**Background**
Makers of milling machines and lathes want to offer automatic loading without a fixed robot cell. We supply them with a mobile machine tender: a self-driving cabinet with a six-axis collaborative arm and parts bins. They sell it with their machines, so it must suit tools and stands they already have.

**Goals**
- Handle 16 kg, gripper included, 750 mm from the arm's base axis, with the tool face pointing down 900 to 1,200 mm above the floor.
- Repeat a position within ±0.1 mm, and correct parking errors without docking hardware on the machine.
- Carry 150 kg on deck, including three 300 × 200 × 75 mm containers that one person swaps from one end.
- Drive at 1 m/s over 5 % ramps and 4 mm sills.
- Work 6 hours at 450 W average from its own 48 V supply.
- Build 200 a year at no more than €35,000 each.

**Constraints**
- Footprint at most 1,200 × 850 mm, deck at most 850 mm high, mass at most 300 kg.
- Tool face to ISO 9409-1-50-4-M6, free for the customer's own gripper.
- Arm foot for existing stands: four M8 on a 170 mm circle, two 8 mm pins 174 mm apart.
- Coolant spray and chips: arm to IP54, no cable bridging a joint outside the arm.
- People walk nearby: ISO 10218-1, ISO 3691-4, and stop functions to ISO 13849-1 category 3.
- Staff can push it away with a flat battery.
- The maker has machining, sheet-metal, welding, printing and coating shops, and buys from foundries, forges, moulders, extruders, rubber firms and electronics assemblers.

**Design reasoning**

## What 16 kg asks of each joint

The flange gets farthest from the shoulder axis at 478.4 + 360 + √(119.85² + 116.55²) = 1,006 mm. The load alone then asks 16 × 9.81 × 1.006 = 158 N m. The arm's own weight brings that to an estimated 276 N m.

All joints use a frameless motor and a hollow 100:1 strain wave gear. At 80 % efficiency they give:

| Joint | Needed, estimate | Rated | Motor × 100 × 0.8 | Brake slips, lowest |
|---|---|---|---|---|
| Shoulder | 276 N m | 280 | 344 | 321 |
| Elbow | 115 N m | 130 | 152 | 183 |
| Wrist 1 | 30 N m | 39 | 60 | 65 |

The shoulder has 4 N m to spare by estimate, to be confirmed by weighing the arm, so weight far out is what the arm can least afford.

## Choices that set the layout

| Question | Taken | Rejected | Why |
|---|---|---|---|
| Joint sizes | Three | The large size throughout | Large gears in the wrists add 3 × 3.27 kg at 0.84 m: 81 N m more at the shoulder |
| Drive | Two driven wheels, four castors | Four driven omnidirectional wheels | Both turn on the spot; two more drives spend the cost aim on sideways travel nobody asked for |
| Arm position | 238 mm behind the middle | In the middle | A central arm splits the containers between both ends |
| Finding the machine | Camera on the wrist | Camera fixed to the deck | On the wrist, one camera can look at the machine and into the containers |
| Structure | Welded tube frame | Load-bearing panels | The panels must come off for service |

The 28 kg battery lies low, 206 mm on the other side of the middle, and largely balances the arm. It and a shelf of electronics stack below a deck 770 mm high.

## Staying upright without feet

With the castors swung inward, the vehicle with its 16 kg load overturns at 266 kg × 9.81 × 0.26 m = 678 N m, against 276 from the outstretched arm. The far castors lift earlier, at (266 × 9.81 − 2 × 510) × 0.26 = 413 N m with the load on the arm. The arm controller therefore limits acceleration to 100 N m more, to be set anew once the vehicle is weighed. Width does this work, so no ballast eats into the 300 kg limit.

## Keeping two tyres on the floor

Six wheels on a rigid chassis would leave the drive wheels hanging at the foot of a ramp: at 5 %, about 10 mm. Each drive wheel hangs on a swing arm with about 15 mm of travel each way. The pivot is 250 mm ahead and 45 mm high, so only 45/250 = 0.18 of the traction turns into lift.

The spring is compressed 23 mm at 38 N/mm, which is 870 N at half the wheel's lever. With the unit's weight, each tyre presses with about 510 N. At friction 0.6, the two grip with 612 N. A 5 % ramp with 416 kg asks 204 N, plus about 80 N of rolling drag: 11 N m a wheel against 24 rated.

With a flat battery, running down the nut on each spring guide lifts the wheel clear, and the vehicle rolls on its castors. The wheels' brakes then hold nothing, and a 5 % ramp pulls with 204 N against about 80 N of drag. Two wide rubber wedges on handles, 20 mm high to pass the 24 mm gap under the bumper rails, are to come with it, though not drawn yet, to block the lower castors before the nuts are run down; their hold is to be tested.

## A brake that survives a power cut

A sprung pin drops between the spokes of a star wheel on the rotor. A rigid wheel would stop the rotor dead, so this one slips between two dry linings under a wave washer. At the shoulder: 2 × 0.35 × 166 N × 0.0321 m × 100 = 373 N m, ±14 %. Even the lowest value holds the stretched arm if friction stays above 0.30, to be measured on each clutch. The base bears no weight, so its washer is softer and the clutch slips at 167 N m.

## Arm structure

The upper tube is 108 mm across with a 4 mm wall, bored to 3.25 mm at the bonds. The joint's 330 N m peak gives 330,000 / 27,200 = 12 MPa there, before the dowel holes. The bonded spigots see about 1 MPa in torsion. Stiffness sets the diameter.

The foot's four M8 screws pass through the deck into a 15 mm steel plate welded to the frame, so the deck, clamped between foot and plate, only locates the foot by two pins.

## Materials and processes at 200 a year

| Pieces | Material | Process, and what it asks |
|---|---|---|
| Joint housings, elbow bend | A356 | Sand cast, then machined; stock on the seats |
| Tubes, end rings, foot, tool housing | 6061-T6 | Turned; the foot and housing also milled |
| Output flanges, tool flange | 7075-T6 | Turned, drilled; the tool flange also milled |
| Rotor hubs | 42CrMo4 | Turned, drilled, slots milled |
| Caps | PC-ABS | Moulded |
| Star wheels, clutch washers | Stainless 301 | Laser cut flat |
| Deck | 6061-T6 | Milled plate, with container pockets |
| Chassis plate, pans, cabinet floor | S235 | Laser cut, folded where needed, welded |
| Covers, skirts, bumper rails | DC01 | Laser cut, most of them folded, powder coated |
| Frame | S235 tube 40 × 40 × 4 | Sawn, welded |
| Swing arms | S355 | Cut, milled, welded to a hub reamed afterwards |
| Tyres, bands | NBR | Moulded |

The cost aim decides the housings. There are 1,200 a year in four shapes, too few of each to repay die-casting dies, while milling from solid wastes most of the block.

## Bought parts, cables and safety

Gears, motors, bearings, sensors, controllers, castors and battery are bought. A 48 V pair and a bus pair run from board to board through cable tubes with 25, 19 and 13 mm bores, and are tied at each joint so that they twist freely. The camera's data line takes the same path. Its outside leads end on the tool housing, so they bridge no joint.

The camera plate repeats the standard tool face 12 mm farther out, so a gripper bolts on with the camera in place.

Two corner scanners, two contact edges and four stop buttons feed a safety controller. Two contactors in series cut the wheels, and two processors watch each joint.

## Building and servicing it

Joints are built on the bench. Upper arm, forearm and wrist are wired separately. The camera's data line is plugged together at the open tube mouths, the other wires on the boards, and the three are coupled by radial screws under rubber bands. Wheel units go in from below, and the shelf slides in from one end. The side panels are the service doors. An end skirt comes off with its buttons and bumper, once four screws and one plug are undone.

## Check against the brief

| Target | Verdict |
|---|---|
| 16 kg | Missed at the force sensor: load and bought camera parts weigh 16.37 × 9.81 = 160.6 N, past its 160 N range before any acceleration. A sensor with a larger range must replace it, to be worked out with acceleration and the load's offset; whether one fits the present room, 56 mm across and 9 mm high, is to be checked, and any added weight comes off the shoulder's 4 N m. Joints pass by estimate, the shoulder with 16 × 9.81 × 0.75 + 118 = 236 of 280 N m at 750 mm; gear life to be tested |
| 750 mm reach | Met: 874 mm in the arm's plane with the flange 1,200 mm high |
| ±0.1 mm | To be tested; the vehicle stands on tyres and castors, whose give is to be worked out first |
| Parking correction | To be tested |
| 150 kg on deck | To be tested: pocket floors are 4 mm thick and may sag; how far must be calculated, and a rail added under them if needed |
| Three containers, one end | Met: one row, 626 mm wide |
| 1 m/s | Met: 900°/s on an 80 mm radius is 1.26 m/s |
| 5 % ramp | Met by calculation: at its foot, with the wheels 10 mm lower, 2 × 415 × 0.6 = 498 N of grip against 284 |
| 4 mm sill | To be tested; fully loaded and from standstill, the front castors ask about 740 N against 612, so it needs a run-up. After a stop at a sill, the navigation computer backs the vehicle off to take one |
| 6 h at 450 W | Met only when new and run flat: 48 × 60 / 450 = 6.4 h; missed once 6 % of capacity is gone. The battery must grow to 80 Ah: 48 × 80 × 0.8 × 0.9 / 450 = 6.1 h with a fifth of its capacity gone and a tenth held back. That adds about 9 kg and 80 mm of height, which leaves 95 mm under the shelf, while the battery must rise 134 mm to pass over the cabinet floor. How the shelf makes way for it, and whether its plugs have room, is to be worked out |
| Footprint | Met: 1,078 × 734 mm of 1,200 × 850 |
| Deck height | Met: 770 mm of 850 |
| 300 kg | Estimated 250 kg, 259 kg with the larger battery; to be weighed |
| Tool face, foot pattern | Met: 50 and 170 mm circles, foot pins 174 mm apart; a stand also needs an opening under the foot for its two sockets and their plugs; for a closed one, a spacer ring, not in the model yet, is to be sold with the arm: turned from 6061-T6, with the foot's pattern on both faces, the lower one turned by 22.5° so that its screws go in from above before the foot covers them, 120 mm high for the plugs and the bends of their cables, and slotted on one side to let them out |
| No cable bridging a joint | Met: all that cross a joint run inside the arm |
| IP54 and safety standards | Not shown: category 3 is to be proved for each stop function by analysis, the rest tested |
| Pushing when flat | Met in layout on the level, where the tyres lift about 6 mm; a ramp's crest takes 10, so the spring guides need a longer thread. Effort to be tested |
| €35,000 | Not costed; two drives, sand castings and folded sheet serve it |

The thin shoulder margin means that a heavy load's centre must stay close to the flange at full stretch. The joints have no hard stops, so their range of a full turn each way rests on the absolute encoders and a stored count of whole turns; how a lost count is caught has to be settled before release.

The model below still lacks the stronger force sensor, the larger battery, the longer guide threads, the wedges and the spacer ring. I am holding back its release for all five, and until it is settled how a lost count of turns is caught.

design.py (build123d, millimetres) builds the pieces and their assembly, and ends with product, the parts list, where each made piece names the folder of its shop programs. Part 1 of 5:

FILE: design.py
"""Mobile machine tender: a six-axis 16 kg cobot with a wrist camera on a self-driving cabinet."""
from collections import defaultdict, namedtuple
from math import asin, atan2, cos, degrees, hypot, pi, radians, sin, sqrt, tan
from types import SimpleNamespace as Sizes

from build123d import *


# ---------------------------------------------------------------- arm: axes and pose
BASE_HEIGHT, UPPER_ARM, FOREARM = 180.7, 478.4, 360
SHOULDER_OFFSET, FOREARM_OFFSET, WRIST_OFFSET = 176, 39, 174.15  # sideways of the base axis
WRIST_DROP, TOOL_LENGTH = 119.85, 116.55
ARM_Y = 238
POSE = Sizes(base=-74.3, shoulder=59.7, elbow=-79.1, wrist1=22, wrist2=-21.3)
GEAR_RATIO = 100

# ---------------------------------------------------------------- arm: what all joints share
BAND_T, BAND_STRETCH, SLIDE_RING_T, SLIDE_RING_SQUEEZED = 1.5, 0.5, 2, 1.6
GASKET_T, GASKET_SQUEEZED = 3, 2.2
CAP_WALL, CAP_SEAT, CAP_LIP, CAP_STEP, CAP_CROWN = 2, 2.5, 2, 0.6, 0.89
BOARD_T, BOARD_POST, WIRE_PLATE_T = 1.6, 10, 1.5
CLUTCH_WASHER_T, LINING_T, STAR_T, CLUTCH_FACE, CLUTCH_TAB, ENCODER_H = 0.8, 0.5, 1.5, 4, 4, 2  # the star wheel's slip clutch
STAR_LIFT = CLUTCH_WASHER_T + LINING_T
WAVE_WIDTH, WAVE_FITTED, WAVE_BITE, CIRCLIP_T, CIRCLIP_GROOVE = 3.5, 1.8, 0.15, 0.8, (0.9, 0.6)
MASTER_ROW, MOTOR_PERIOD = 1.8, 3  # an encoder head's measuring row from its centre; a pole pair of the motor's ring
BRACKET_H, BRACKET_SCREW = 7.5, (6, 9)  # brake bracket; its screws from the pin
SOLENOID_D, SOLENOID_H, BRAKE_PIN_D, BRAKE_STROKE = 11, 16, 3.5, 3
WIRE_GUIDE_PRESS = 0.15  # an acetal wire guide's interference in its seat


def polar(radius, angle, *z):
    return (radius * cos(radians(angle)), radius * sin(radians(angle)), *z)


def spaced(count, start=0):
    return [start + 360 * k / count for k in range(count)]


def joint_size(**given):
    """One size of joint. Its axis is z, with the cap above and the output below; the branch to the next link lies along +x."""
    s = Sizes(**given)
    s.r, s.collar = s.d / 2, s.gap - 1
    s.fit = 0.1 if s.d > 100 else 0.05  # clearance of a pilot, taken off the shaft
    s.screw_z = s.collar / 2 + 0.2  # of the radial screws in a collar
    s.face = -s.low - s.gap  # face of the output flange
    s.mouth = s.face + s.collar + SLIDE_RING_SQUEEZED  # end of the housing
    s.seat = s.gear.out_z - s.low
    s.gear_top = s.seat + s.gear.depth
    s.input = s.gear.length - s.low - 1
    s.stack = s.gear_top + 1 + s.motor.winding
    s.stack_top = s.stack + s.motor.stack
    s.shelf = s.stack_top + s.motor.winding + 1.5  # seat of the bearing carrier
    s.deck = s.shelf + s.carrier_t
    s.circlip = s.deck + 2 * STAR_LIFT + STAR_T + WAVE_FITTED  # its underside, with the ring pushed against the groove's upper flank
    s.hub_top = s.circlip + CIRCLIP_T + ENCODER_H
    s.steady_z = s.deck - 1 - s.steady.width
    s.ring_r = s.bearing.bore / 2 + 3.2  # rim of the motor's encoder ring
    s.motor_track, s.output_track = s.ring_pairs * MOTOR_PERIOD / (2 * pi), s.nonius.pairs * s.nonius.period / (2 * pi)
    s.board = s.deck + BOARD_POST
    s.plate = s.board + BOARD_T + s.post
    s.post_top = s.plate + WIRE_PLATE_T + s.post
    s.pin_r = s.bearing.bore / 2 + 9
    s.guide_seat = s.tube + 1  # bored H8 for the wire guide; the rest of the cable tube keeps the stock's bore
    s.lead = polar(s.lead_r, -18)
    s.board_edge = round(s.lead[0] - 3.2, 1)  # the wires rise beyond this edge
    return s


# amps is the motor's current at the joint's rated torque with a gear of 80 %; with kt (N m/A) its back-EMF at top speed is 42 V between the lines.
LARGE = joint_size(
    name="Large", d=150, low=81, gap=12, branch=83, blend=9, seam=54, slope=17, top=86, tilt=3, wall=4, socket=140, screws=16, screw=(4, 12),
    gear=Sizes(size=32, od=142, flange=11, pcd=132, screw=(5, 20), body=115, depth=32.5, out_z=25, length=65.5, bore=36, shaft=44,
               out_d=97, out_pcd=72, out_screw=(5, 14), in_d=54, in_pcd=45, in_screw=(4, 8), in_tap=4.5, grams=(3060, 900, 400)),
    motor=Sizes(od=115, stack=25, winding=6.5, gap_d=87, bore=72, rim=2.8, slots=24, torque=4.3, kt=0.245, grams=(921, 367)),
    bearing=Sizes(name="6812", bore=60, od=78, width=10, grams=104), steady=Sizes(name="6006", bore=30, od=55, width=13, grams=116), nonius=Sizes(od=54, pairs=64, period=2.56),
    carrier_t=7, carrier_r=66, carrier_angles=(65, 125, 235, 295), post=20, post_r=60, post_angles=(30, 90, 150, 210, 270, 330),
    tube=25, lead_r=50, lead_d=5, brake=180, ring_pairs=66, web=6.5, hub_floor=4, grommet=16, guide=16, guide_length=15, rated=280, peak=330, speed=120, amps=14.3, awg=14,
    plugs={"side": (36, 22, 90), "centre": (-22, 38, 30), "motor": (30, -40, 45), "brake": (-54, 0, 90)})
MEDIUM = joint_size(
    name="Elbow", d=120, low=62, gap=12, branch=63, blend=4, seam=42.5, slope=17, top=69, tilt=2, wall=3.5, socket=109, screws=10, screw=(4, 12),
    gear=Sizes(size=25, od=110, flange=9, pcd=102, screw=(4, 16), body=90, depth=27.5, out_z=21, length=55.5, bore=29, shaft=35,
               out_d=76, out_pcd=57, out_screw=(4, 12), in_d=42, in_pcd=35.5, in_screw=(3, 6), in_tap=4.5, grams=(1560, 450, 210)),
    motor=Sizes(od=85, stack=18, winding=5.5, gap_d=63, bore=51, rim=2.2, slots=18, torque=1.9, kt=0.165, grams=(393, 156)),
    bearing=Sizes(name="6809", bore=45, od=58, width=7, grams=40), steady=Sizes(name="6905", bore=25, od=42, width=9, grams=42), nonius=Sizes(od=34, pairs=32, period=3),
    carrier_t=5, carrier_r=51, carrier_angles=(75, 150, 210, 285), post=12, post_r=47, post_angles=(50, 130, 230, 310),
    tube=19, lead_r=40, lead_d=4.2, brake=180, ring_pairs=50, web=6.5, hub_floor=2.5, grommet=10, guide=9.5, guide_length=12, rated=130, peak=150, speed=180, amps=9.9, awg=16,
    plugs={"side": (11, 37, 90), "centre": (-8, 38, 0), "motor": (15.5, -36, 90), "brake": (-46, 0, 90)})
SMALL = joint_size(
    name="Wrist", d=90, low=57, gap=10, branch=WRIST_DROP - 67, blend=8, seam=31, slope=19, top=57, tilt=2, wall=3, socket=81, screws=8, screw=(3, 8),
    gear=Sizes(size=17, od=80, flange=7, pcd=74, screw=(3, 12), body=64, depth=28.5, out_z=20, length=56.5, bore=19, shaft=24,
               out_d=54, out_pcd=40, out_screw=(3, 10), in_d=32, in_pcd=25.5, in_screw=(3, 6), in_tap=4.5, grams=(780, 220, 90)),
    motor=Sizes(od=70, stack=10, winding=5, gap_d=51, bore=40, rim=2, slots=18, torque=0.75, kt=0.165, grams=(193, 72)),
    bearing=Sizes(name="6807", bore=35, od=47, width=7, grams=30), steady=Sizes(name="6002", bore=15, od=32, width=9, grams=30), nonius=Sizes(od=29, pairs=32, period=2.56),
    carrier_t=5, carrier_r=38.5, carrier_angles=(80, 155, 205, 280), post=8, post_r=33, post_angles=(60, 180, 300),
    tube=13, lead_r=33, lead_d=3.6, brake=120, ring_pairs=40, web=6, hub_floor=2.5, grommet=10, guide=9.5, guide_length=10, rated=39, peak=54, speed=180, amps=3, awg=22,
    plugs={"side": (22.5, 14, 90), "centre": (-16, -25, 150), "motor": (24, -13, 90), "brake": (-26, 12, 65)})
# The clutches' wave washers: joint, thickness and free height. Their squeeze strays by 0.35; they give 74, 166, 142 and 63 N at 1100 MPa or less, and the two
# linings (friction 0.35) slip at 167 and 373 N m +-14 %, and 244 and 87 N m +-25 %, at the joint; each is measured on the bench. The base bears no weight, and slips
# before the tyres do
WAVES, WAVE_WASHERS = 3, {"Base": (LARGE, 0.65, 4.4), "Large": (LARGE, 0.85, 4.4), "Elbow": (MEDIUM, 0.75, 3.2), "Wrist": (SMALL, 0.45, 3.2)}
LONG_BRANCH = WRIST_OFFSET - FOREARM_OFFSET + SMALL.face  # of the middle wrist housing
BEND_R = SHOULDER_OFFSET - FOREARM_OFFSET + MEDIUM.face  # centre line of the elbow bend
BEND_WALL = 5

# ---------------------------------------------------------------- arm: foot, tubes and tool end
FOOT_D, FOOT_H, FOOT_RIM, FOOT_PAD, FOOT_RECESS = 190, BASE_HEIGHT + LARGE.face, 28, 15, 5
FOOT_PCD, SCALLOP_R, SCALLOP_FLARE = 170, 8, 50
FOOT_BOLTS = [polar(FOOT_PCD / 2, a) for a in spaced(4, 45)]
FOOT_PINS = [polar(87, a) for a in spaced(2)]
# Of two dowels, the first goes into a hole and the second into a slot that points at it, so their distance may stray
FOOT_SLOT = Sizes(at=FOOT_PINS[1], angle=0, length=10, width=8.02, depth=7)
FOOT_PLATE_SCREWS, ARM_SOCKET_X, DATA_SOCKET_X = [polar(74.5, a) for a in spaced(3, 90)], -12, 17
UPPER_TUBE, FOREARM_TUBE = Sizes(r=54, wall=4), Sizes(r=43, wall=3)
SHOULDER_FLARE, ELBOW_FLARE, FOREARM_CUFF, WRIST_CUFF, TUBE_SPIGOT = 40, 26, 52, 17, 30  # lengths of the tubes' end rings
# The tubes' ends are bored in two steps, beyond what the stock strays. A land at each end of the spigot centres it, and meets its step only in the last 4 of the way in;
# between the lands lies a glue line of 0.175. Sizes a side
TUBE_SEAT, TUBE_MOUTH, TUBE_PLAY, TUBE_LAND = 0.6, 0.75, 0.025, 4
CUFF_BORE_R, CUFF_TIE_Z, CUFF_TIE_BED = 37, 50, 1.5  # the tie mount inside the forearm cuff
UPPER_TUBE.length = UPPER_ARM - LARGE.branch - MEDIUM.branch - SHOULDER_FLARE - ELBOW_FLARE
FOREARM_TUBE.length = FOREARM - BEND_R - SMALL.branch - FOREARM_CUFF - WRIST_CUFF
TOOL_END, TOOL_WEB, SENSOR_BACK, SENSOR_FRONT, TOOL_FLAT_H = -108, -91, -94, -103, 16
TOOL_ROOM_R, TOOL_POST, SENSOR_HUB_R, SENSOR_RING_R, SENSOR_RELIEF, TOOL_TIE_X = 37, 5, 15, 16.5, 1, 7
TOOL_SOCKETS = {"tool": (43, 180, -79), "data": (SMALL.r, 65, -75), "power": (SMALL.r, 110, -75)}  # radius, angle and height
TOOL_POSTS = [polar(29, a) for a in (25, 145, 265)]
TOOL_PLUGS = {"link": (27, 0, 180), "tool": (-21, 0, 90), "power": (*polar(23, 110), 20), "sensor": (9, -17, 0)}  # on the tool board
SENSOR_SCREWS, SENSOR_LEAD = [polar(21, a) for a in spaced(6)], polar(22, -30)
FLANGE_SCREWS, SENSOR_PINS = [polar(10, a) for a in spaced(4)], [polar(10, a) for a in spaced(2, 45)]
SENSOR_SLOT = Sizes(at=SENSOR_PINS[1], angle=45, length=5, width=4.02, depth=4.5)  # in the tool flange
FLANGE_BOLTS, FLANGE_PIN, FLANGE_D, FLANGE_PILOT, FLANGE_RECESS = [polar(25, a) for a in spaced(4, 45)], (25, 0), 63, 31.5, 6.2  # ISO 9409-1-50-4-M6
# A soft O-ring, squeezed by a fifth, shuts the gap round the tool flange; it takes under 1 % of a force past the sensor, which is calibrated with it
TOOL_BORE_R, TOOL_SEAL = 32, Sizes(bore=61, cord=1.5, gland=1.2, width=2, z=TOOL_END + 2)
CAMERA = Sizes(y=-78, width=80, height=70, depth=23, lens_d=61, lens=35, plate=5, plugs=23, plug=48, tip=(32, -36))
ADAPTER = Sizes(height=12, spigot=3, turn=22.5, counterbore=10.5)  # the camera plate hands the flange on to a gripper
CAMERA_SCREWS = [(x, CAMERA.y + y) for x in (-30, 30) for y in (-34, 34)]

# ---------------------------------------------------------------- vehicle
HALF_W, HALF_L, CORNER = 356, 528, 54
SKIRT_Z, LEDGE_Z, CABINET_Z, FACET_Z, DECK_Z = 27, 122, 158, 746, 770
SEAM_Y, FACET = 382, 125  # the top facet reaches this far from the corner
PANEL_T, SKIRT_T, WAIST_T, FLOOR_T, CHASSIS_T, DECK_T = 1.5, 2, 3, 4, 8, 10
UNDER_Z, FLOOR_Z, FRAME_Z = LEDGE_Z - CHASSIS_T, CABINET_Z + FLOOR_T, DECK_Z - DECK_T
DECK_HALF_W, DECK_GAP, SEAL_T, SEAL_H, STAND_HOLE = 324, 2, 3, 8, (-204, 217)
DECK_HALF_L = SEAM_Y + 0.5 - DECK_GAP
PANEL_SCREWS, PANEL_TONGUE = [(337, -250), (337, 250)], (335, 347)  # hold a side panel at its top and in the floor
PANEL_LIP, PANEL_LIP_Y = 18, 370  # finger grip under a side panel
NOTCH_FOOT, NOTCH_HEAD, NOTCH_Z = 236, 138, 197  # the end cover's opening for the depth cameras
PROW_Y, PROW_FLAT, PROW_WING, PROW_ANGLE, PROW_TOP = -523, 25, 215, 14, 206
EYE_ALONG, EYE_Z, EYE_W, EYE_H = 65, 179, 70, 19
EYE_SCREWS, SENSOR_FOOT = [(-30, 36), (30, 36)], 4
WAIST_Y = -485
WAIST = [(-330, 24), (-330, -440), (-285, WAIST_Y), (195, WAIST_Y), (285, -395), (330, -26)]
FLAP_W, FLAP_H, FLAP_Z, FLAP_SCREW_X = 372, 26, 141, 172
SCANNER, SCANNER_SCREWS = (294, -466), [(-52, 0), (0, 52)]
SCANNER_SLOT, SCANNER_NOTCH = Sizes(along=8, z=169, size=(24, 8)), Sizes(y=-454, size=(20, 5))  # in the end cover, over the scanner's status lights
RAIL_Z, RAIL_H, RAIL_END, RAIL_SLANT = 24, 25, 120, 16  # orange bumper rail
RAIL_STUD_XS = (-280, -100, 100, 280)
EDGE_Z, EDGE_H, EDGE_T, EDGE_END, EDGE_LEAD_X = 37, 13, 9, 148, -17
STOP_Z, DISH_D, DISH_DEPTH, BUTTON_X = 84, 58, 13, 257
LUG_X, LUG_YS, LUG_W, LUG_T, LUG_NOTCH, SKIRT_SCREW_Z = 216, (140, 310), 30, 10, (14, 32), 60
BIN, BIN_PITCH, BIN_Y, BIN_FOOT, BIN_SLOT_PITCH = (200, 300, 75), 213, -195, (172, 256), 89
BIN_SINK, BIN_PLAY, BIN_LEAD_IN = 6, 2, 3  # pockets in the deck
TUBE, TUBE_WALL, POST_X, POST_Y, POST_FOOT_T = 40, 4, 260, 360, 8  # frame
RAIL_SCREW_XS, RAIL_SCREW_Y, COVER_SCREW_XS, TOP_LUG_REACH = (-220, 0, 220), 368, (-196, 196), 37
COVER_SCREWS = [(x, -POST_Y - TUBE / 2 - TOP_LUG_REACH) for x in COVER_SCREW_XS]
DECK_SCREWS = [(k * (POST_X + TUBE / 2 + TOP_LUG_REACH), side * RAIL_SCREW_Y) for k in (-1, 0, 1) for side in (-1, 1)]
POST_BOLTS = [(-42, 0), (0, -42)]  # from the post
COVER_TABS = [Pos(x, PANEL_T - HALF_L) * Rot(0, 0, 90) for x in (-255, 255)] + [Pos(side * (HALF_W - PANEL_T), -405) * Rot(0, 0, 90 + 90 * side) for side in (-1, 1)]
COVER_TONGUE = (6, 14)  # from the cover's wall
DECK_UNITS = {"Main switch": ((65, 60), 53), "Release button": ((135, 60), 16.5), "Aerial": ((195, 60), 16.5), "Beacon": ((140, 0), 22.5)}  # place and hole, behind the bins
MAIN_SWITCH_SCREWS, MAIN_SWITCH_STUD, MAIN_SWITCH_DEPTH = [(-26, -26), (26, 26)], 12, 36
LIGHT_STRIP = Sizes(y=-494, size=(160, 12, 3), socket=10)  # under each prow; it lights the ledge
ARM_PLATE_T, ARM_PLATE_Y, ARM_CABLE_HOLE = 15, 130, 64
PAN = Sizes(x=208, y=126, at=206, z=24, t=4)  # half sizes and middle of the two closed pans
HOOD = Sizes(x=317, y=90, top=184, t=2, motor_bay=46, grommet=12, hole=40)  # wheel arch over both drives
SHELF_Z, SHELF_T, SHELF_X = 450, 2, 235
TIE_YS, TIE_XS, BATTERY_TIE_Y, CHARGE_TIE_Y = range(-300, 301, 40), range(-180, 181, 40), -120, 80  # tie slots in the shelf
WHEEL = Sizes(r=80, width=50, x=286, hub_r=68, shaft=20, boss=40)
# The low, long swing arm turns only 0.18 of the traction into lift; the wheel has 15 of travel each way, enough for the foot of a 7 % ramp.
SWING = Sizes(x=242, t=20, pivot=-250, pivot_z=45, eye=16, neck=12, gearbox=50, spring=-125, seat=50, lug=(100, 5), lug_r=8, nut=80, slot=(24, 15))
# The arm is welded to a long hub with a flanged bush in each end. A tyre that skids sideways loads them with 8 MPa; their play is 0.2 at the wheel,
# and 0.1 at the spring guide, which has 2.5 a side in its slot. The shims are picked for 0.1 of end float. All
PIVOT = Sizes(x=264, fork=100, slot=80, hub=75.9, pin=16, seat=18, bush=17, flange=24, flange_t=1, shim=(16, 22, 1))
GUIDE = Sizes(length=95, foot=10, thread=26, flange=21.8)  # stud DIN 938 M10 with a plain shank, and its nut, DIN 6926
SWING_SCREWS = [polar(35, a) for a in spaced(4, 45)]
SPRING = Sizes(wire=5.6, outer=42, coils=5.5, free=84, seat_t=3)  # 38 N/mm and 870 N: 510 N on each tyre, which grips to 24 N m at friction 0.6
SPRING.fitted = UNDER_Z - SWING.seat - SPRING.seat_t
# vehicles there are no feet: the arm controller limits its accelerations to 100 N m more at the floor and to 100 N m about the base, where the tyres hold 175.
CASTOR = Sizes(x=284, y=400, r=40, width=32, crown=50, trail=24, holes=[(x, y) for x in (-30, 30) for y in (-24, 24)])
SKIRT_SOCKET = Sizes(y=-455, barrel=20, head=10, room=(68, 20))  # through the chassis; the room for fingers in the cabinet floor
POWER_BOARD = Sizes(at=(-110, -175), size=(150, 90), holes=[(x, y) for x in (-69, 0, 69) for y in (-39, 39)])
POWER_PLUGS = {"battery": (-52, 20), "arm": (52, 30), "wheels": (52, 6), "converter": (-45, -30), "safety": (-14, -30), "computer": (22, -30), "switch": (52, -30)}
# Bought boxes: place and size; each stands on two screwed flanges
PAN_FLOOR = PAN.z + PAN.t
UNITS = {"Battery": ((0, -PAN.at, PAN_FLOOR), (360, 220, 240)), "Wheel controller": ((0, 250, PAN_FLOOR), (200, 120, 50)),
         "Charging contact": ((0, 135, PAN_FLOOR), (100, 70, 30)), "Arm controller": ((0, 0, SHELF_Z), (410, 170, 150)),
         "Converter": ((-110, -300, SHELF_Z), (160, 70, 40)), "Navigation computer": ((115, -275, SHELF_Z), (170, 120, 55)),
         "Network switch": ((115, -150, SHELF_Z), (120, 60, 35)), "Safety controller": ((0, 305, SHELF_Z), (340, 70, 60)), "Contactor": ((-150, 135, SHELF_Z), (46, 40, 45))}
CONTACTOR_PITCH, CHARGE_CONTACTOR, CHARGE_SHOE = 65, (-135, 135, PAN_FLOOR), (78, 48)
SHOE_GASKET = Sizes(t=3, squeezed=2.1, groove=8)
# The sockets on their tops: place and kind
SOCKETS = {"Battery": {"out": (-150, 70, "SB50"), "charge": (-60, 85, "XT60"), "dock": (20, 85, "M12 8"), "can": (120, 85, "M8 4")},
           "Wheel controller": {"power": (-75, 35, "XT90"), "can": (80, 40, "M8 4"), "safety": (45, 40, "M12 12"), "bms": (88, 0, "M8 4"), "left": (50, -30, "M23 9"), "right": (-50, -30, "M23 9")},
           "Charging contact": {"out": (-15, 0, "XT60"), "pilot": (20, 0, "M8 4")},
           "Arm controller": {"power": (-170, 0, "XT60"), "net": (170, -40, "RJ45"), "stop": (170, 20, "M12 8"), "arm": (ARM_SOCKET_X, -20, "M17 4")},
           "Contactor": {"front": (-10, -11, "ring M5"), "rear": (-10, 11, "ring M5"), "coil": (12, 0, "JST XH 4")},
           "Converter": {"io": (-20, 0, "JST VH 4")},
           "Navigation computer": {"power": (-70, 10, "JST VH 2"), "net": (-35, 20, "RJ45"), "can": (60, 40, "M8 4"), "aerial": (20, 45, "SMA"),
                                   "eye 1": (-65, -35, "USB-C"), "eye 2": (-15, -35, "USB-C"), "eye 3": (20, 0, "USB-C"), "eye 4": (45, -20, "USB-C")},
           "Network switch": {"power": (-50, -15, "JST XH 2"), "computer": (-25, -15, "RJ45"), "scanner 1": (5, -15, "RJ45"), "scanner 2": (35, -15, "RJ45"),
                              "camera": (-25, 15, "RJ45"), "arm": (5, 15, "RJ45"), "safety": (35, 15, "RJ45")},
           "Safety controller": {"power": (-125, 0, "JST XH 2"), "scanner 2": (-90, 0, "M12 8"), "contactor 2": (-66, -20, "JST XH 4"), "contactor 1": (-42, -20, "JST XH 4"),
                                 "box 2": (-20, 0, "M12 12"), "box 1": (10, 0, "M12 12"), "scanner 1": (40, 0, "M12 8"), "net": (68, 0, "RJ45"), "stop": (96, 0, "M12 8"),
                                 "wheels": (126, 0, "M12 12"), "release": (155, 0, "M8 4"), "beacon": (155, 24, "M12 5"), "light 1": (155, -24, "M8 5"), "light 2": (-55, 22, "M8 5")}}
SKIRT_TIES, TIE_MOUNT_H = {"left": -180, "middle": -60, "right": 180}, 5  # tie mounts inside the end skirt
HOOD_TIES, RAIL_TIE_YS = {"Charge": (-125, 166), "Dock": (15, 166)}, (-60, 60)  # more of them, behind the hood and under a side rail
SOCKET_H, MOTOR_SOCKET = 5, -152

# ---------------------------------------------------------------- features that many pieces share
PITCH = {3: 0.5, 4: 0.7, 5: 0.8, 6: 1, 8: 1.25, 10: 1.5}
EDGE_BREAK = 0.3  # of milled edges that a hand meets
CLEAR = {3: 3.4, 4: 4.5, 5: 5.5, 6: 6.6, 8: 9}
CLINCH = {3: (4.2, 6.3, 1.5), 4: (5.4, 7.9, 2), 6: (8.7, 11, 4)}  # self-clinching nuts: hole, body, height
UP, DOWN = (0, 0, 1), (0, 0, -1)
ON, UNDER = (Align.CENTER, Align.CENTER, Align.MIN), (Align.CENTER, Align.CENTER, Align.MAX)
ENDS = (Location(), Rot(0, 0, 180))  # the vehicle's two ends are alike
Bore = namedtuple("Bore", "at along d depth kind sink pitch", defaults=("drill", 0, 0))  # kind: drill, ream, tap (blind) or nut (tapped through)
Blend = namedtuple("Blend", "r z radius")  # a rounded corner of a half section


def bores(points, z, along, d, depth, kind="drill", sink=0):
    return [Bore((x, y, z), along, d, depth, kind, sink) for x, y in points]


def bolt_circle(pcd, count, start=0):
    return [polar(pcd / 2, a) for a in spaced(count, start)]


def point(frame, *p):
    return tuple((frame * Pos(*p)).position)


def way(frame, *v):
    return tuple(Vector(point(frame, *v)) - frame.position)


def moved(frames, holes):
    return [h._replace(at=point(f, *h.at), along=way(f, *h.along)) for f in frames for h in holes]


def drill(holes):
    """Cuts the holes in the part being built: threads at their major diameter, blind and reamed holes with the drill's run-out."""
    cutters = []
    for h in holes:
        r, pitch = h.d / 2, h.pitch or PITCH.get(h.d)
        side = [(h.sink / 2, -0.3), (h.sink / 2, 0), (r, h.sink / 2 - r)] if h.sink else [(r, 0)]
        side.append((r, h.depth))
        if h.kind in ("tap", "ream"):
            under, run_out = (pitch / 2, 2 * pitch) if h.kind == "tap" else (0.1, 1)
            side += [(r - under, h.depth), (r - under, h.depth + run_out)]
        tip = side[-1][1] + (side[-1][0] / tan(radians(70)) if h.kind == "ream" else 0)
        outline = Wire.make_polygon([(x, 0, z) for x, z in [(0, side[0][1]), *side, (0, tip)]])
        cutters.append(Plane(h.at, z_dir=h.along).location * Solid.revolve(Face(outline), 360, Axis.Z))
    add(cutters, mode=Mode.SUBTRACT)


def dowel_slot(slot, z, along):
    """Cuts it into the face at z of the part being built."""
    with BuildSketch(Plane.XY.offset(z)) as outline, Locations(slot.at):
        SlotOverall(slot.length, slot.width, rotation=slot.angle)
    extrude(outline.sketch, slot.depth, dir=along, mode=Mode.SUBTRACT)


def broken(profile):
    """A half section (radius, z); a third number chamfers that corner."""
    out = []
    for before, p, after in zip(profile[-1:] + profile, profile, profile[1:] + profile[:1]):
        corner = Vector(p[:2])
        out += [tuple(corner + (Vector(q[:2]) - corner).normalized() * p[2])[:2] for q in (before, after)] if len(p) > 2 and not isinstance(p, Blend) else [p[:2]]
    return out


def turn(profile, mode=Mode.ADD, frame=Location()):
    """Revolves a half section about the frame's z axis, in the part being built."""
    with BuildSketch(Plane(frame * Plane.XZ.location)) as half:
        Polygon(*broken(profile), align=None)
        for p in profile:
            if isinstance(p, Blend):
                fillet(half.vertices().sort_by_distance((p.r, p.z, 0))[0], p.radius)
    revolve(half.sketch, Axis(frame.position, way(frame, *UP)), mode=mode)


def ring(inner, outer, z0, z1, edge=0):
    corners = [(inner, z0), (outer, z0), (outer, z1), (inner, z1)]
    return [(*c, edge) if edge and c[0] else c for c in corners]


def block(x0, x1, y0, y1, z0, z1, mode=Mode.ADD):
    with Locations(((x0 + x1) / 2, (y0 + y1) / 2, (z0 + z1) / 2)):
        return Box(abs(x1 - x0), abs(y1 - y0), abs(z1 - z0), mode=mode)


def beside(line, distance):
    """The polyline that runs this far to the left of another."""
    normals = [(Vector(b) - Vector(a)).normalized().rotate(Axis.Z, 90) for a, b in zip(line, line[1:])]
    return [tuple(Vector(p) + (m + n) * distance / (1 + m.dot(n)))[:2] for p, m, n in zip(line, normals[:1] + normals, normals + normals[-1:])]


def bent(line, t, radius, plane):
    """Section of a bent sheet that lies to the left of the polyline, with this inner radius."""
    other = beside(line, t)
    with BuildSketch(plane) as section:
        Polygon(*line, *other[::-1], align=None)
        for k in range(1, len(line) - 1):
            left = (Vector(line[k]) - Vector(line[k - 1])).cross(Vector(line[k + 1]) - Vector(line[k])).Z > 0
            for corner, outside in ((line[k], left), (other[k], not left)):
                fillet(section.vertices().sort_by_distance((*corner, 0))[0], radius + t * outside)
    return section.sketch


def trough(x, y, floor, rim, t):
    """Floor and long walls of a tray, folded from one sheet."""
    with BuildPart() as folded:
        extrude(bent([(-y, rim), (-y, floor), (y, floor), (y, rim)], t, t, Plane.YZ), x - t, both=True)
    return folded.part


def make_trough_end(y, depth, t):
    """Covers the bends and half the trough's edge; one tight seam runs all round in the corner that is left"""
    with BuildPart() as end:
        with BuildSketch() as outline:
            Rectangle(2 * y - t, depth - t / 2, align=(Align.CENTER, Align.MAX))
            fillet(outline.vertices().group_by(Axis.Y)[0], 1.5 * t)
        extrude(amount=t)
    return end.part


def end_line(start_y, out=0):
    """The vehicle's plan round its front end."""
    left = [(-HALF_W, -start_y), (-HALF_W, CORNER - HALF_L), (CORNER - HALF_W, -HALF_L)]
    return beside(left + [(-x, y) for x, y in left[::-1]], -out)


def both_ends(line):
    return [*line, *[(-x, -y) for x, y in line]]


# ---------------------------------------------------------------- joint: made pieces
def branch_frame(length):
    """Floor of the collar on a housing's branch; z points out of it."""
    return Plane((length, 0, 0), x_dir=UP, z_dir=(1, 0, 0)).location


def coupling_angles(s):
    return spaced(s.screws, 180 / s.screws)


def collar_holes(s):
    """Countersunk radial holes under the band"""
    d = s.screw[0]
    return [Bore(polar(s.r - BAND_T, a, s.screw_z), polar(-1, a, 0), CLEAR[d], s.r - s.socket / 2, sink=2.24 * d + 0.2) for a in coupling_angles(s)]


def spigot_holes(s, depth, kind):
    return [Bore(polar(s.socket / 2, a, s.screw_z), polar(-1, a, 0), s.screw[0], depth, kind) for a in coupling_angles(s)]


def collar_bore(s):
    r = s.socket / 2
    return [(0, 0), (r, 0), (r, s.collar - 0.5), (r + 0.5, s.collar), (0, s.collar)]


def seam_plane(s, lift=0):
    return Plane(Pos(0, 0, s.seam) * Rot(0, -s.slope, 0)).offset(lift)


def carrier_screws(s):
    return [polar(s.carrier_r, a) for a in s.carrier_angles]


def posts(s):
    return [polar(s.post_r, a) for a in s.post_angles]


def housing_body(s, branch, stock=0):
    """Barrel and branch, blended; stock is what the foundry leaves on the machined faces."""
    with BuildPart() as body:
        Cylinder(s.r, 2 * s.d, rotation=(0, 0, 180))
        turn([(0, -branch), (s.r - 1.6, -branch), (s.r - 1.6 + 1.6 * (branch + 15) / branch, 15), (0, 15)], frame=branch_frame(branch))
        fillet([e for e in body.edges() if e.geom_type not in (GeomType.LINE, GeomType.CIRCLE)], s.blend)
        split(bisect_by=Plane.YZ.offset(branch + stock), keep=Keep.BOTTOM)
        split(bisect_by=Plane.XY.offset(s.mouth - stock))
        split(bisect_by=seam_plane(s, stock), keep=Keep.BOTTOM)
        turn(ring(0, s.r - BAND_T + stock / 2, 0, s.collar + stock), frame=branch_frame(branch))
    return body.part


def housing_steps(s):
    """Radii of the main bore: mouth, gear pilot, stator shoulder, stator seat, board room."""
    return s.gear.od / 2 + 0.25, s.gear.body / 2, s.motor.od / 2 - 1.5, s.motor.od / 2 + 0.03, s.r - s.wall


def housing_room(s, branch, stock=0):
    """The hollow of a housing"""
    mouth, pilot, ledge, stator, room = (r - stock for r in housing_steps(s))
    sleeve, floor = max(s.motor.od, s.gear.body) / 2 + s.wall + 0.5, s.seat + 3 * s.gear.screw[0] + 2
    step_z = s.gear_top + 0.5 + (stock if ledge > pilot else -stock)
    with BuildPart() as hollow:
        turn(ring(0, s.socket / 2 - 2.5, 0.55 * s.r - branch, s.collar + 5), frame=branch_frame(branch))
        turn([(0, -s.d), (s.r + 1, -s.d), (s.r + 1, floor), (sleeve, floor), (sleeve, s.shelf + stock), (0, s.shelf + stock)], Mode.SUBTRACT)
        if s.r - s.wall - sleeve > 7:  # pockets between ribs round the stator
            with BuildSketch(Plane.XY.offset(floor + 2)):
                Circle(s.r - s.wall - 2)
                Circle(sleeve - 0.5, mode=Mode.SUBTRACT)
                for angle in (*s.carrier_angles, 100, 180, 260):
                    Rectangle(s.r, 9 if angle in s.carrier_angles else 4, rotation=angle, align=(Align.MIN, Align.CENTER), mode=Mode.SUBTRACT)
            extrude(amount=s.shelf - floor + 2)
        turn([(0, s.mouth - 5), (mouth, s.mouth - 5), (mouth, s.seat - stock), (pilot, s.seat - stock), (pilot, step_z),
              (ledge, step_z), (ledge, s.stack + stock), (stator, s.stack + stock), (stator, s.shelf + stock),
              (room, s.shelf + stock), (room, s.top), (0, s.top)])
    return hollow.part


def housing_holes(s, branch):
    d, length = s.gear.screw
    return [*bores(bolt_circle(s.gear.pcd, 12, 15), s.seat, UP, d, length - s.gear.flange + 1.5, "tap"),
            *bores(carrier_screws(s), s.shelf, DOWN, 3, 8, "tap"), *moved([branch_frame(branch)], collar_holes(s))]


def make_housing(s, branch):
    with BuildPart() as housing:
        add(housing_body(s, branch))
        add(housing_room(s, branch), mode=Mode.SUBTRACT)
        turn(collar_bore(s), Mode.SUBTRACT, branch_frame(branch))
        _, pilot, _, stator, _ = housing_steps(s)
        turn([(0, s.seat), (pilot + 0.5, s.seat), (pilot - 0.5, s.seat + 1), (0, s.seat + 1)], Mode.SUBTRACT)  # lead-in for the gear
        turn([(0, s.shelf), (stator + 0.5, s.shelf), (stator - 0.5, s.shelf - 1), (0, s.shelf - 1)], Mode.SUBTRACT)  # and for the stator
        drill(housing_holes(s, branch))
    return housing.part


def cap_body(s, wall=0):
    """The cap's outside, or with a wall its inside: a lip on the slanted seam, a leaning side and a nearly flat crown."""
    r, stretch = s.r - wall, 1 / cos(radians(s.slope))
    with BuildPart() as body:
        for lift, radius in ((-wall / 2, r), (CAP_LIP - 0.7 * wall, r - 0.05), (CAP_LIP - 0.7 * wall + 0.3, r - CAP_STEP)):
            with BuildSketch(Plane(Pos(0, 0, GASKET_SQUEEZED * stretch + lift) * seam_plane(s).location)):
                Ellipse(radius * stretch, radius)
        with BuildSketch(Plane(Pos(0, 0, s.top - wall) * Rot(0, -s.tilt, 0))):
            Circle(CAP_CROWN * s.r - 0.8 * wall)
        loft(ruled=True)
        fillet(body.faces().filter_by(GeomType.PLANE).sort_by(Axis.Z)[-1].edges(), 5.5 - wall)
        with BuildSketch(Plane.XY.offset(s.post_top + (0 if wall else CAP_SEAT))):  # scallops for the screws
            for angle in s.post_angles:
                with Locations(polar(s.post_r + 10, angle)):
                    SlotCenterToCenter(20, 7 + 2 * wall, rotation=angle)
        extrude(amount=20, taper=-2, mode=Mode.SUBTRACT)
    return body.part


def cap_holes(s):
    return bores(posts(s), s.post_top, UP, CLEAR[3], CAP_SEAT)


def make_cap(s):
    with BuildPart() as cap:
        add(cap_body(s))
        add(cap_body(s, CAP_WALL), mode=Mode.SUBTRACT)
        drill(cap_holes(s))
    return cap.part


def make_gasket(s):
    stretch = 1 / cos(radians(s.slope))
    with BuildPart() as gasket:
        with BuildSketch():
            Ellipse((s.r - 0.2) * stretch, s.r - 0.2)
            Ellipse((s.r - s.wall + 0.1) * stretch, s.r - s.wall + 0.1, mode=Mode.SUBTRACT)
        extrude(amount=GASKET_T)
    return gasket.part


def make_band(s):
    with BuildPart() as band:
        turn(ring(s.r - BAND_T - BAND_STRETCH, s.r + 0.2, 0, s.collar))
    return band.part


def make_slide_ring(s):
    with BuildPart() as slide:
        turn(ring(s.socket / 2 + 0.1, s.r - 0.5, 0, SLIDE_RING_T))
    return slide.part


def output_flange_section(s):
    """Piloted in the gear's output; dished for the screw heads"""
    pilot, dish, web, bore = s.gear.shaft / 2 + 2.5 - s.fit / 2, s.socket / 2 - s.screw[1] + 3, -s.low - s.web, s.steady.bore / 2 + 0.5
    return [(bore, web, 0.3), (dish, web), (dish, s.face, 0.5), (s.socket / 2 - s.fit / 2, s.face, 0.6), (s.socket / 2 - s.fit / 2, -s.low, 0.3),
            (pilot, -s.low), (pilot, 1.5 - s.low, 0.3), (pilot - 1.8, 1.5 - s.low), (pilot - 1.8, -s.low - 1.5), (bore, -s.low - 1.5)]


def output_flange_holes(s):
    return [*bores(bolt_circle(s.gear.out_pcd, 12), -s.low, DOWN, CLEAR[s.gear.out_screw[0]], s.web),
            *moved([Pos(0, 0, s.face)], spigot_holes(s, s.screw[1] - 1.5, "tap"))]


def make_output_flange(s):
    with BuildPart() as flange:
        turn(output_flange_section(s))
        drill(output_flange_holes(s))
    return flange.part


def cable_tube_section(s):
    """Lines the spinning shaft; its top runs in the steady bearing and carries the output's encoder ring"""
    bore, journal, web, seat = s.tube / 2, s.steady.bore / 2 - 0.01, -s.low - s.web, s.hub_top - ENCODER_H
    neck = [(journal, seat), (bore + 0.99, seat)] if s.steady.bore > s.tube + 2 else []
    socket, floor = s.guide_seat / 2, web - 2 + s.guide_length + 0.5
    return [(socket, web - 2, 1), (journal + 2.5, web - 2, 0.3), (journal + 2.5, web), (journal + 0.48, web), (journal + 0.48, s.steady_z), (journal, s.steady_z),
            *neck, (bore + 0.99, s.hub_top, 0.3), (bore, s.hub_top, 0.3), (bore, floor + 1), (socket, floor)]


def make_cable_tube(s):
    with BuildPart() as tube:
        turn(cable_tube_section(s))
    return tube.part


def ring_sleeve_section(s):
    """The wrist's tube is too thin for a step: this sleeve stands on the steady bearing's inner ring and sets the encoder ring's 0.4 air gap"""
    return ring(s.steady.bore / 2 + 0.02, s.steady.bore / 2 + 2, s.steady_z + s.steady.width, s.hub_top - ENCODER_H, 0.3)


def make_ring_sleeve(s):
    with BuildPart() as sleeve:
        turn(ring_sleeve_section(s))
    return sleeve.part


def wire_guide_section(s):
    """Slippery mouth of the cable tube; the links' plugs pass through it"""
    r, mouth = (s.guide_seat + WIRE_GUIDE_PRESS) / 2, -s.low - s.web - 2
    end = mouth + s.guide_length
    return [(s.guide / 2, mouth - 1.5, 1.5), (s.tube / 2 + 3.5, mouth - 1.5, 0.3), (s.tube / 2 + 3.5, mouth), (r, mouth), (r, end, 0.3), (s.guide / 2, end, 0.8)]


def make_wire_guide(s):
    with BuildPart() as guide:
        turn(wire_guide_section(s))
    return guide.part


def rotor_hub_section(s):
    """Cup on the gear's input: rotor seat, shoulder, bearing journal and, inside, the steady bearing's seat"""
    seat, journal, cup, shoulder = s.motor.bore / 2 - 0.03, s.bearing.bore / 2 + 0.01, s.steady.od / 2 + 0.015, s.deck - s.bearing.width
    return [(s.gear.bore / 2, s.input), (s.gear.in_d / 2 + 0.01, s.input), (s.gear.in_d / 2 + 0.01, s.input - 3, 0.4), (seat, s.input - 3, 0.5),
            (seat, s.stack_top + 2), (seat + 1, s.stack_top + 2), (seat + 1, s.stack_top + 3), (journal + 1.5, s.stack_top + 3), (journal + 1.5, shoulder),
            (journal, shoulder), (journal, s.hub_top, 0.4), (cup, s.hub_top), (cup, s.input + s.hub_floor), (s.gear.bore / 2, s.input + s.hub_floor)]


def rotor_hub_holes(s):
    return bores(bolt_circle(s.gear.in_pcd, 6), s.input, UP, CLEAR[s.gear.in_screw[0]], s.hub_floor)


def circlip_groove(s):
    width, depth = CIRCLIP_GROOVE
    return ring(s.bearing.bore / 2 - depth, s.bearing.bore / 2 + 1, s.circlip + CIRCLIP_T - width, s.circlip + CIRCLIP_T)


def make_rotor_hub(s):
    with BuildPart() as hub:
        turn(rotor_hub_section(s))
        turn(circlip_groove(s), Mode.SUBTRACT)
        block(-s.r, s.r, -CLUTCH_TAB / 2, CLUTCH_TAB / 2, s.deck - 0.5, s.hub_top, Mode.SUBTRACT)  # slots for the clutch washers' tabs
        drill(rotor_hub_holes(s))
    return hub.part


def carrier_section(s):
    """The bearing is bonded into a wide seat where the rotor holds it, so the housing's run-out puts no load on it."""
    seat, floor, rim = s.bearing.od / 2 + 0.06, s.deck - s.bearing.width - 0.3, s.r - s.wall - s.fit / 2
    return [(seat - 1.5, floor - 1), (seat + 2.5, floor - 1, 0.3), (seat + 2.5, s.shelf), (rim, s.shelf, 0.5), (rim, s.deck, 0.3),
            (seat, s.deck, 0.4), (seat, floor), (seat - 1.5, floor)]


def brake_frame(s):
    return Rot(0, 0, s.brake) * Pos(s.pin_r, 0, s.deck)


def bracket_screws():
    return [(BRACKET_SCREW[0], side * BRACKET_SCREW[1]) for side in (-1, 1)]


def carrier_holes(s):
    t = s.carrier_t
    return [*bores(carrier_screws(s), s.deck, DOWN, CLEAR[3], t), *bores(posts(s), s.deck, DOWN, 3, t, "nut"), *bores([s.lead], s.deck, DOWN, round(s.lead_d + 1.5), t),
            *moved([brake_frame(s)], bores(bracket_screws(), 0, DOWN, 3, t, "nut"))]


def carrier_flat(s):
    return s.motor.od / 2 + 3


def make_carrier(s):
    """Holds the rotor's rear bearing, the brake and the board"""
    with BuildPart() as carrier:
        turn(carrier_section(s))
        split(bisect_by=Plane.YZ.offset(carrier_flat(s)), keep=Keep.BOTTOM)  # way for the wires
        drill(carrier_holes(s))
    return carrier.part


def make_star_wheel(s):
    """Six spokes for the brake pin; if the power fails in motion, the wheel slips between its linings until the rotor has stopped"""
    bore, tip = s.bearing.bore / 2, s.pin_r + 1.6
    with BuildPart() as star:
        with BuildSketch():
            Circle(bore + 5)
            for angle in (30, 90, 150):
                RectangleRounded(2 * tip, 5, 0.5, rotation=angle)
            Circle(bore + 0.13, mode=Mode.SUBTRACT)
        extrude(amount=STAR_T)
    return star.part


def make_clutch_washer(s):
    """Friction face, keyed to the rotor hub by two tabs"""
    bore = s.bearing.bore / 2
    with BuildPart() as washer:
        with BuildSketch():
            Circle(bore + CLUTCH_FACE)
            Circle(bore + 0.13, mode=Mode.SUBTRACT)
            with PolarLocations(bore, 2):
                Rectangle(2.8, CLUTCH_TAB - 0.2)
        extrude(amount=CLUTCH_WASHER_T)
    return washer.part


def brake_bracket_holes():
    return [*bores(bracket_screws(), BRACKET_H, DOWN, CLEAR[3], BRACKET_H, sink=6.72), Bore((0, 0, BRACKET_H), DOWN, 6, 4, "nut", pitch=0.75)]


def make_brake_bracket():
    """Bridges the star wheel's spokes and carries the solenoid"""
    with BuildPart() as bracket:
        with BuildSketch():
            with Locations((3, 0)):
                RectangleRounded(15, 27, 4)
        extrude(amount=BRACKET_H)
        block(-5, 2.2, -14, 14, 0, STAR_LIFT + STAR_T + 0.7, Mode.SUBTRACT)
        drill(brake_bracket_holes())
    return bracket.part


def make_drive_board(s):
    """Motor driver, with the two encoder chips on its underside"""
    with BuildPart() as board:
        with BuildSketch():
            Circle(s.r - s.wall - 3)
            Circle(s.tube / 2 + 0.5, mode=Mode.SUBTRACT)
            with Locations((s.board_edge + 20, 0)):
                RectangleRounded(40, 42, 2, mode=Mode.SUBTRACT)
            with Locations(polar(s.pin_r, s.brake)):
                Circle(SOLENOID_D / 2 + 1, mode=Mode.SUBTRACT)
            with Locations(*posts(s)):
                Circle(1.6, mode=Mode.SUBTRACT)
            if s is LARGE:  # for the pegs of the Mega-Fit header
                with Locations(Pos(*s.plugs["motor"][:2]) * Rot(0, 0, s.plugs["motor"][2])), Locations((-8, -2.3), (8, -2.3)):
                    Circle(1.5, mode=Mode.SUBTRACT)
        extrude(amount=BOARD_T)
    return board.part


def make_wire_plate(s):
    """Keeps the twisting wires off the board. They are tied to its arms and its tongue, so no twist or pull reaches a crimp"""
    with BuildPart() as plate:
        with BuildSketch():
            Circle(round(0.3 * s.r))
            for k, post in enumerate(posts(s)):
                root = posts(s)[1] if s is LARGE and k == 0 else (0, 0)  # that arm goes round the tall outer plug
                SlotCenterPoint((Vector(root) + post) / 2, post, 7)
            SlotCenterPoint((s.board_edge / 2 - 1, 0), (0, 0), 5)
            with Locations((s.board_edge, 0)):
                RectangleRounded(3, 9, 1)
            Circle(s.grommet / 2 + 1.5, mode=Mode.SUBTRACT)
            with Locations(*posts(s)):
                Circle(CLEAR[3] / 2, mode=Mode.SUBTRACT)
        extrude(amount=WIRE_PLATE_T)
    return plate.part

# ---------------------------------------------------------------- joint: bought units
def make_gear_case(s):
    g = s.gear
    with BuildPart() as case:
        turn([(g.out_d / 2 + 0.45, 1 - s.low), (g.body / 2, 1 - s.low, 0.8), (g.body / 2, s.seat - g.flange), (g.od / 2, s.seat - g.flange), (g.od / 2, s.seat),
              (g.body / 2 - 0.01, s.seat), (g.body / 2 - 0.01, s.gear_top, 0.8), (g.shaft / 2 + 0.45, s.gear_top), (g.shaft / 2 + 0.45, s.seat - 2), (g.out_d / 2 + 0.45, s.seat - 2)])
        drill(bores(bolt_circle(g.pcd, 12, 15), s.seat, DOWN, CLEAR[g.screw[0]], g.flange))
    return case.part


def gear_output_holes(s):
    return bores(bolt_circle(s.gear.out_pcd, 12), -s.low, UP, s.gear.out_screw[0], 1.8 * s.gear.out_screw[0], "nut")


def make_gear_output(s):
    g = s.gear
    with BuildPart() as output:
        turn([(g.shaft / 2 + 2.5, -s.low, 0.5), (g.out_d / 2, -s.low, 0.5), (g.out_d / 2, s.seat - 2.3, 0.5), (g.shaft / 2 + 0.45, s.seat - 2.3),
              (g.shaft / 2 + 0.45, 2 - s.low), (g.shaft / 2 + 2.5, 2 - s.low)])
        drill(gear_output_holes(s))
    return output.part


def gear_input_holes(s):
    return bores(bolt_circle(s.gear.in_pcd, 6), s.input, DOWN, s.gear.in_screw[0], s.gear.in_tap + 1, "nut")


def make_gear_input(s):
    g = s.gear
    with BuildPart() as shaft:
        turn([(g.bore / 2, -s.low - 1), (g.shaft / 2, -s.low - 1, 0.5), (g.shaft / 2, s.gear_top + 0.4), (g.in_d / 2, s.gear_top + 0.4), (g.in_d / 2, s.input, 0.5), (g.bore / 2, s.input)])
        drill(gear_input_holes(s))
    return shaft.part


def make_stator(s):
    m = s.motor
    with BuildPart() as stator:
        turn(ring(m.gap_d / 2 + 1.3, m.od / 2 - m.rim, s.stack - m.winding, s.stack_top + m.winding, 1.5))
        with PolarLocations(m.od / 2, m.slots, 7):
            Box(m.od / 2, 1, 2 * s.d, mode=Mode.SUBTRACT)  # between the coils
        turn(ring(m.gap_d / 2, m.od / 2, s.stack, s.stack_top, 0.4))
        with Locations((*s.lead, s.stack_top)):
            Cylinder(s.lead_d / 2, s.board - s.stack_top, align=ON)  # the three leads in a stiff glass-fibre tube
    return stator.part


def make_rotor(s):
    outer = s.motor.gap_d / 2 - 0.6
    with BuildPart() as rotor:
        turn(ring(s.motor.bore / 2, outer, s.stack - 2, s.stack_top + 2, 0.4))
        with PolarLocations(outer, s.motor.slots - 2):
            Box(5, 0.5, 2 * s.d, mode=Mode.SUBTRACT)  # between the magnets
    return rotor.part


def make_ring(inner, outer, height, edge=0.3):
    """Bearing ring, encoder ring, bush, washer or dowel."""
    with BuildPart() as part:
        turn(ring(inner / 2, outer / 2, 0, height, edge))
    return part.part


def make_bearing_ring(b, outer):
    """The outer ring carries balls and seals, which lie below its faces."""
    if not outer:
        return make_ring(b.bore, b.bore + 5, b.width)
    with BuildPart() as race:
        turn(ring(b.od / 2 - 1.7, b.od / 2, 0, b.width, 0.3))
        turn(ring(b.bore / 2 + 2.6, b.od / 2 - 1, 0.5, b.width - 0.5))
    return race.part


def make_lining(s):
    return make_ring(s.bearing.bore + 0.4, s.bearing.bore + 2 * CLUTCH_FACE, LINING_T, 0)


def wave_force(name):
    s, t, free = WAVE_WASHERS[name]
    mean = s.bearing.bore + 0.4 + WAVE_WIDTH
    return round(206000 * WAVE_WIDTH * t ** 3 * WAVES ** 4 / (2.4 * mean ** 3) * (mean + WAVE_WIDTH) / (mean - WAVE_WIDTH) * (free - WAVE_FITTED))


def make_wave_washer(name):
    """As fitted, a little into both its seats."""
    s, t, _ = WAVE_WASHERS[name]
    rise = WAVE_FITTED + 2 * WAVE_BITE - t
    with BuildPart() as wave:
        for k in range(7):
            with BuildSketch(Plane(Rot(0, 0, 60 * k / WAVES) * Plane.XZ.location)), Locations((s.bearing.bore / 2 + 0.2, rise * sin(radians(30 * k)) ** 2)):
                Rectangle(WAVE_WIDTH, t, align=Align.MIN)
        loft(ruled=True)
    with BuildPart() as washer:
        with PolarLocations(0, WAVES):
            add(wave.part)
    return washer.part


def make_circlip(s):
    return make_ring(s.bearing.bore - 2 * CIRCLIP_GROOVE[1], s.bearing.bore + 6, CIRCLIP_T, 0)


def make_motor_encoder_ring(s):
    return make_ring(s.bearing.bore + 0.08, 2 * s.ring_r, ENCODER_H)


def make_output_encoder_ring(s):
    return make_ring(s.tube + 2.02, s.nonius.od, ENCODER_H)


def make_solenoid():
    guide = BRAKE_PIN_D / 2 + 0.05
    with BuildPart() as coil:
        turn([(guide, -3.5), (3, -3.5), (3, 0), (SOLENOID_D / 2, 0), (SOLENOID_D / 2, SOLENOID_H, 0.5), (0, SOLENOID_H), (0, 6 + BRAKE_STROKE),
              (2.55, 6 + BRAKE_STROKE), (2.55, 1), (guide, 1)])
    return coil.part


def make_brake_pin():
    """The solenoid's plunger, drawn in; its spring drops it between the spokes. It is hardened, as a spoke may strike it at the rotor's top speed."""
    with BuildPart() as pin:
        turn([(0, -3.6), (BRAKE_PIN_D / 2, -3.6, 0.4), (BRAKE_PIN_D / 2, 1 + BRAKE_STROKE), (2.5, 1 + BRAKE_STROKE), (2.5, 6 + BRAKE_STROKE), (0, 6 + BRAKE_STROKE)])
    return pin.part


def make_grommet(bore, t=WIRE_PLATE_T, wall=1.5):
    r, hole = bore / 2, bore / 2 + wall
    with BuildPart() as grommet:
        turn([(r, -1.5, 0.6), (hole + 2, -1.5, 0.6), (hole + 2, 0), (hole, 0), (hole, t), (hole + 2, t), (hole + 2, t + 1.5, 0.6), (r, t + 1.5, 0.6)])
    return grommet.part


def spacer_threads(length):
    return min(length - 1, 6.5), min(length - 2, 5)  # tapped depth, stud


def make_spacer(length):
    depth, stud = spacer_threads(length)
    with BuildPart() as spacer:
        with BuildSketch():
            RegularPolygon(2.75, 6, major_radius=False)
        extrude(amount=length)
        Cylinder(1.5, stud, align=UNDER)
        drill([Bore((0, 0, length), DOWN, 3, depth)])
    return spacer.part


# ---------------------------------------------------------------- foot, tubes and elbow bend
def foot_section():
    s, top = LARGE, FOOT_H + LARGE.collar
    return [(80, 0), (FOOT_D / 2, 0, 0.6), (FOOT_D / 2, FOOT_RIM), Blend(s.r + 1.5, FOOT_H - 9, 60), (s.r, FOOT_H), (s.r - BAND_T, FOOT_H), (s.r - BAND_T, top),
            (s.socket / 2, top, 0.5), (s.socket / 2, FOOT_H), (67, FOOT_H), (67, FOOT_H - 6), (70, FOOT_H - 12), (70, FOOT_RECESS), (80, FOOT_RECESS)]


def foot_holes():
    return [*bores(FOOT_BOLTS, 0, UP, CLEAR[8], FOOT_PAD), *bores(FOOT_PINS[:1], 0, UP, 8, 10, "ream"), *bores(FOOT_PLATE_SCREWS, FOOT_RECESS, UP, 4, 8, "tap"),
            *moved([Pos(0, 0, FOOT_H)], collar_holes(LARGE))]


def make_foot():
    root = FOOT_PCD / 2 - SCALLOP_R / sin(radians(SCALLOP_FLARE))
    with BuildSketch() as scallop:
        Polygon((0, 0), polar(50, -SCALLOP_FLARE), polar(50, SCALLOP_FLARE), align=None)
        fillet(scallop.vertices().sort_by(Axis.X)[0], SCALLOP_R)
    with BuildPart() as foot:
        turn(foot_section())
        with BuildSketch(Plane.XY.offset(FOOT_PAD)):  # scallops for the bolts
            with PolarLocations(root, 4, 45):
                add(scallop.sketch)
        extrude(amount=FOOT_H, mode=Mode.SUBTRACT)
        drill(foot_holes())
        dowel_slot(FOOT_SLOT, 0, UP)
    return foot.part


def make_foot_plate():
    """Closes the foot and carries the arm's two sockets"""
    with BuildPart() as plate:
        with BuildSketch():
            Circle(79.4)
            for x, hole in ((ARM_SOCKET_X, 20.4), (DATA_SOCKET_X, 16.4)):
                with Locations((x, 0)):
                    Circle(hole / 2, mode=Mode.SUBTRACT)
            with Locations(*FOOT_PLATE_SCREWS):
                Circle(CLEAR[4] / 2, mode=Mode.SUBTRACT)
        extrude(amount=2)
    return plate.part


def end_ring_section(s, tube, length, flank, inside):
    """A tube's end ring: spigot for a joint's collar, the flank that shows, and a long spigot that is bonded into the tube."""
    spigot = s.socket / 2 - s.fit / 2
    root, plug = (tube.r - tube.wall + bored - TUBE_PLAY for bored in (TUBE_MOUTH, TUBE_SEAT))
    return [(inside[0][0], 0.3), (spigot, 0.3, 0.6), (spigot, s.collar), (s.r, s.collar), *flank, (tube.r, length), (root, length), (root, length + TUBE_LAND), (plug, length + TUBE_LAND + 0.5),
            (plug, length + TUBE_SPIGOT, 0.6), (inside[-1][0], length + TUBE_SPIGOT, 0.5), *(inside[::-1] if len(inside) > 1 else [])]


END_RINGS = {"Shoulder flare": (LARGE, UPPER_TUBE, SHOULDER_FLARE, [Blend(75, 14, 6), Blend(56, 31, 25)], [(62, 13), (47, 28)]),
             "Elbow flare": (MEDIUM, UPPER_TUBE, ELBOW_FLARE, [(60, 12), Blend(56, 14, 5), Blend(54.5, 19, 20)], [(46.5, 0)]),
             "Forearm cuff": (MEDIUM, FOREARM_TUBE, FOREARM_CUFF, [Blend(60, 28, 15), Blend(45, 43, 25)], [(47, 27), (CUFF_BORE_R, 39)]),
             "Wrist cuff": (SMALL, FOREARM_TUBE, WRIST_CUFF, [Blend(45, 11, 10)], [(34.5, 0)])}


def clocking_hole(r, z, side, depth):
    """A dowel through tube and spigot sets the joints' axes parallel while the epoxy cures"""
    return Bore((side * r, 0, z), (-side, 0, 0), 4, depth + 0.5, "ream")


def end_ring_holes(name):
    s, tube, length, _, inside = END_RINGS[name]
    plug = tube.r - tube.wall + TUBE_SEAT
    return [*spigot_holes(s, s.socket / 2 - inside[0][0] + 0.5, "nut"), clocking_hole(plug, length + TUBE_SPIGOT / 2, 1 if s is SMALL else -1, plug - inside[-1][0])]


def tube_holes(tube):
    return [clocking_hole(tube.r, z, -1, tube.wall) for z in (TUBE_SPIGOT / 2, tube.length - TUBE_SPIGOT / 2)]


def make_end_ring(name):
    with BuildPart() as part:
        turn(end_ring_section(*END_RINGS[name]))
        drill(end_ring_holes(name))
    return part.part


def tube_section(tube):
    bore, land = tube.r - tube.wall, TUBE_SPIGOT - TUBE_LAND
    end = [(bore, TUBE_SPIGOT + 2), (bore + TUBE_SEAT, TUBE_SPIGOT + 1), (bore + TUBE_SEAT, land), (bore + TUBE_MOUTH, land - 0.5), (bore + TUBE_MOUTH, 0, 0.5), (tube.r, 0)]
    return end + [(r, tube.length - z, *edge) for r, z, *edge in end[::-1]]


def make_tube(tube):
    with BuildPart() as part:
        turn(tube_section(tube))
        drill(tube_holes(tube))
    return part.part


BEND_COLLARS = (Pos(0, 0, BEND_R), branch_frame(BEND_R))


def quarter_bend(radius):
    with BuildPart() as bend:
        with BuildSketch(Plane.XY.offset(BEND_R)):
            Circle(radius)
        revolve(axis=Axis((BEND_R, 0, BEND_R), (0, -1, 0)), revolution_arc=90)
    return bend.part
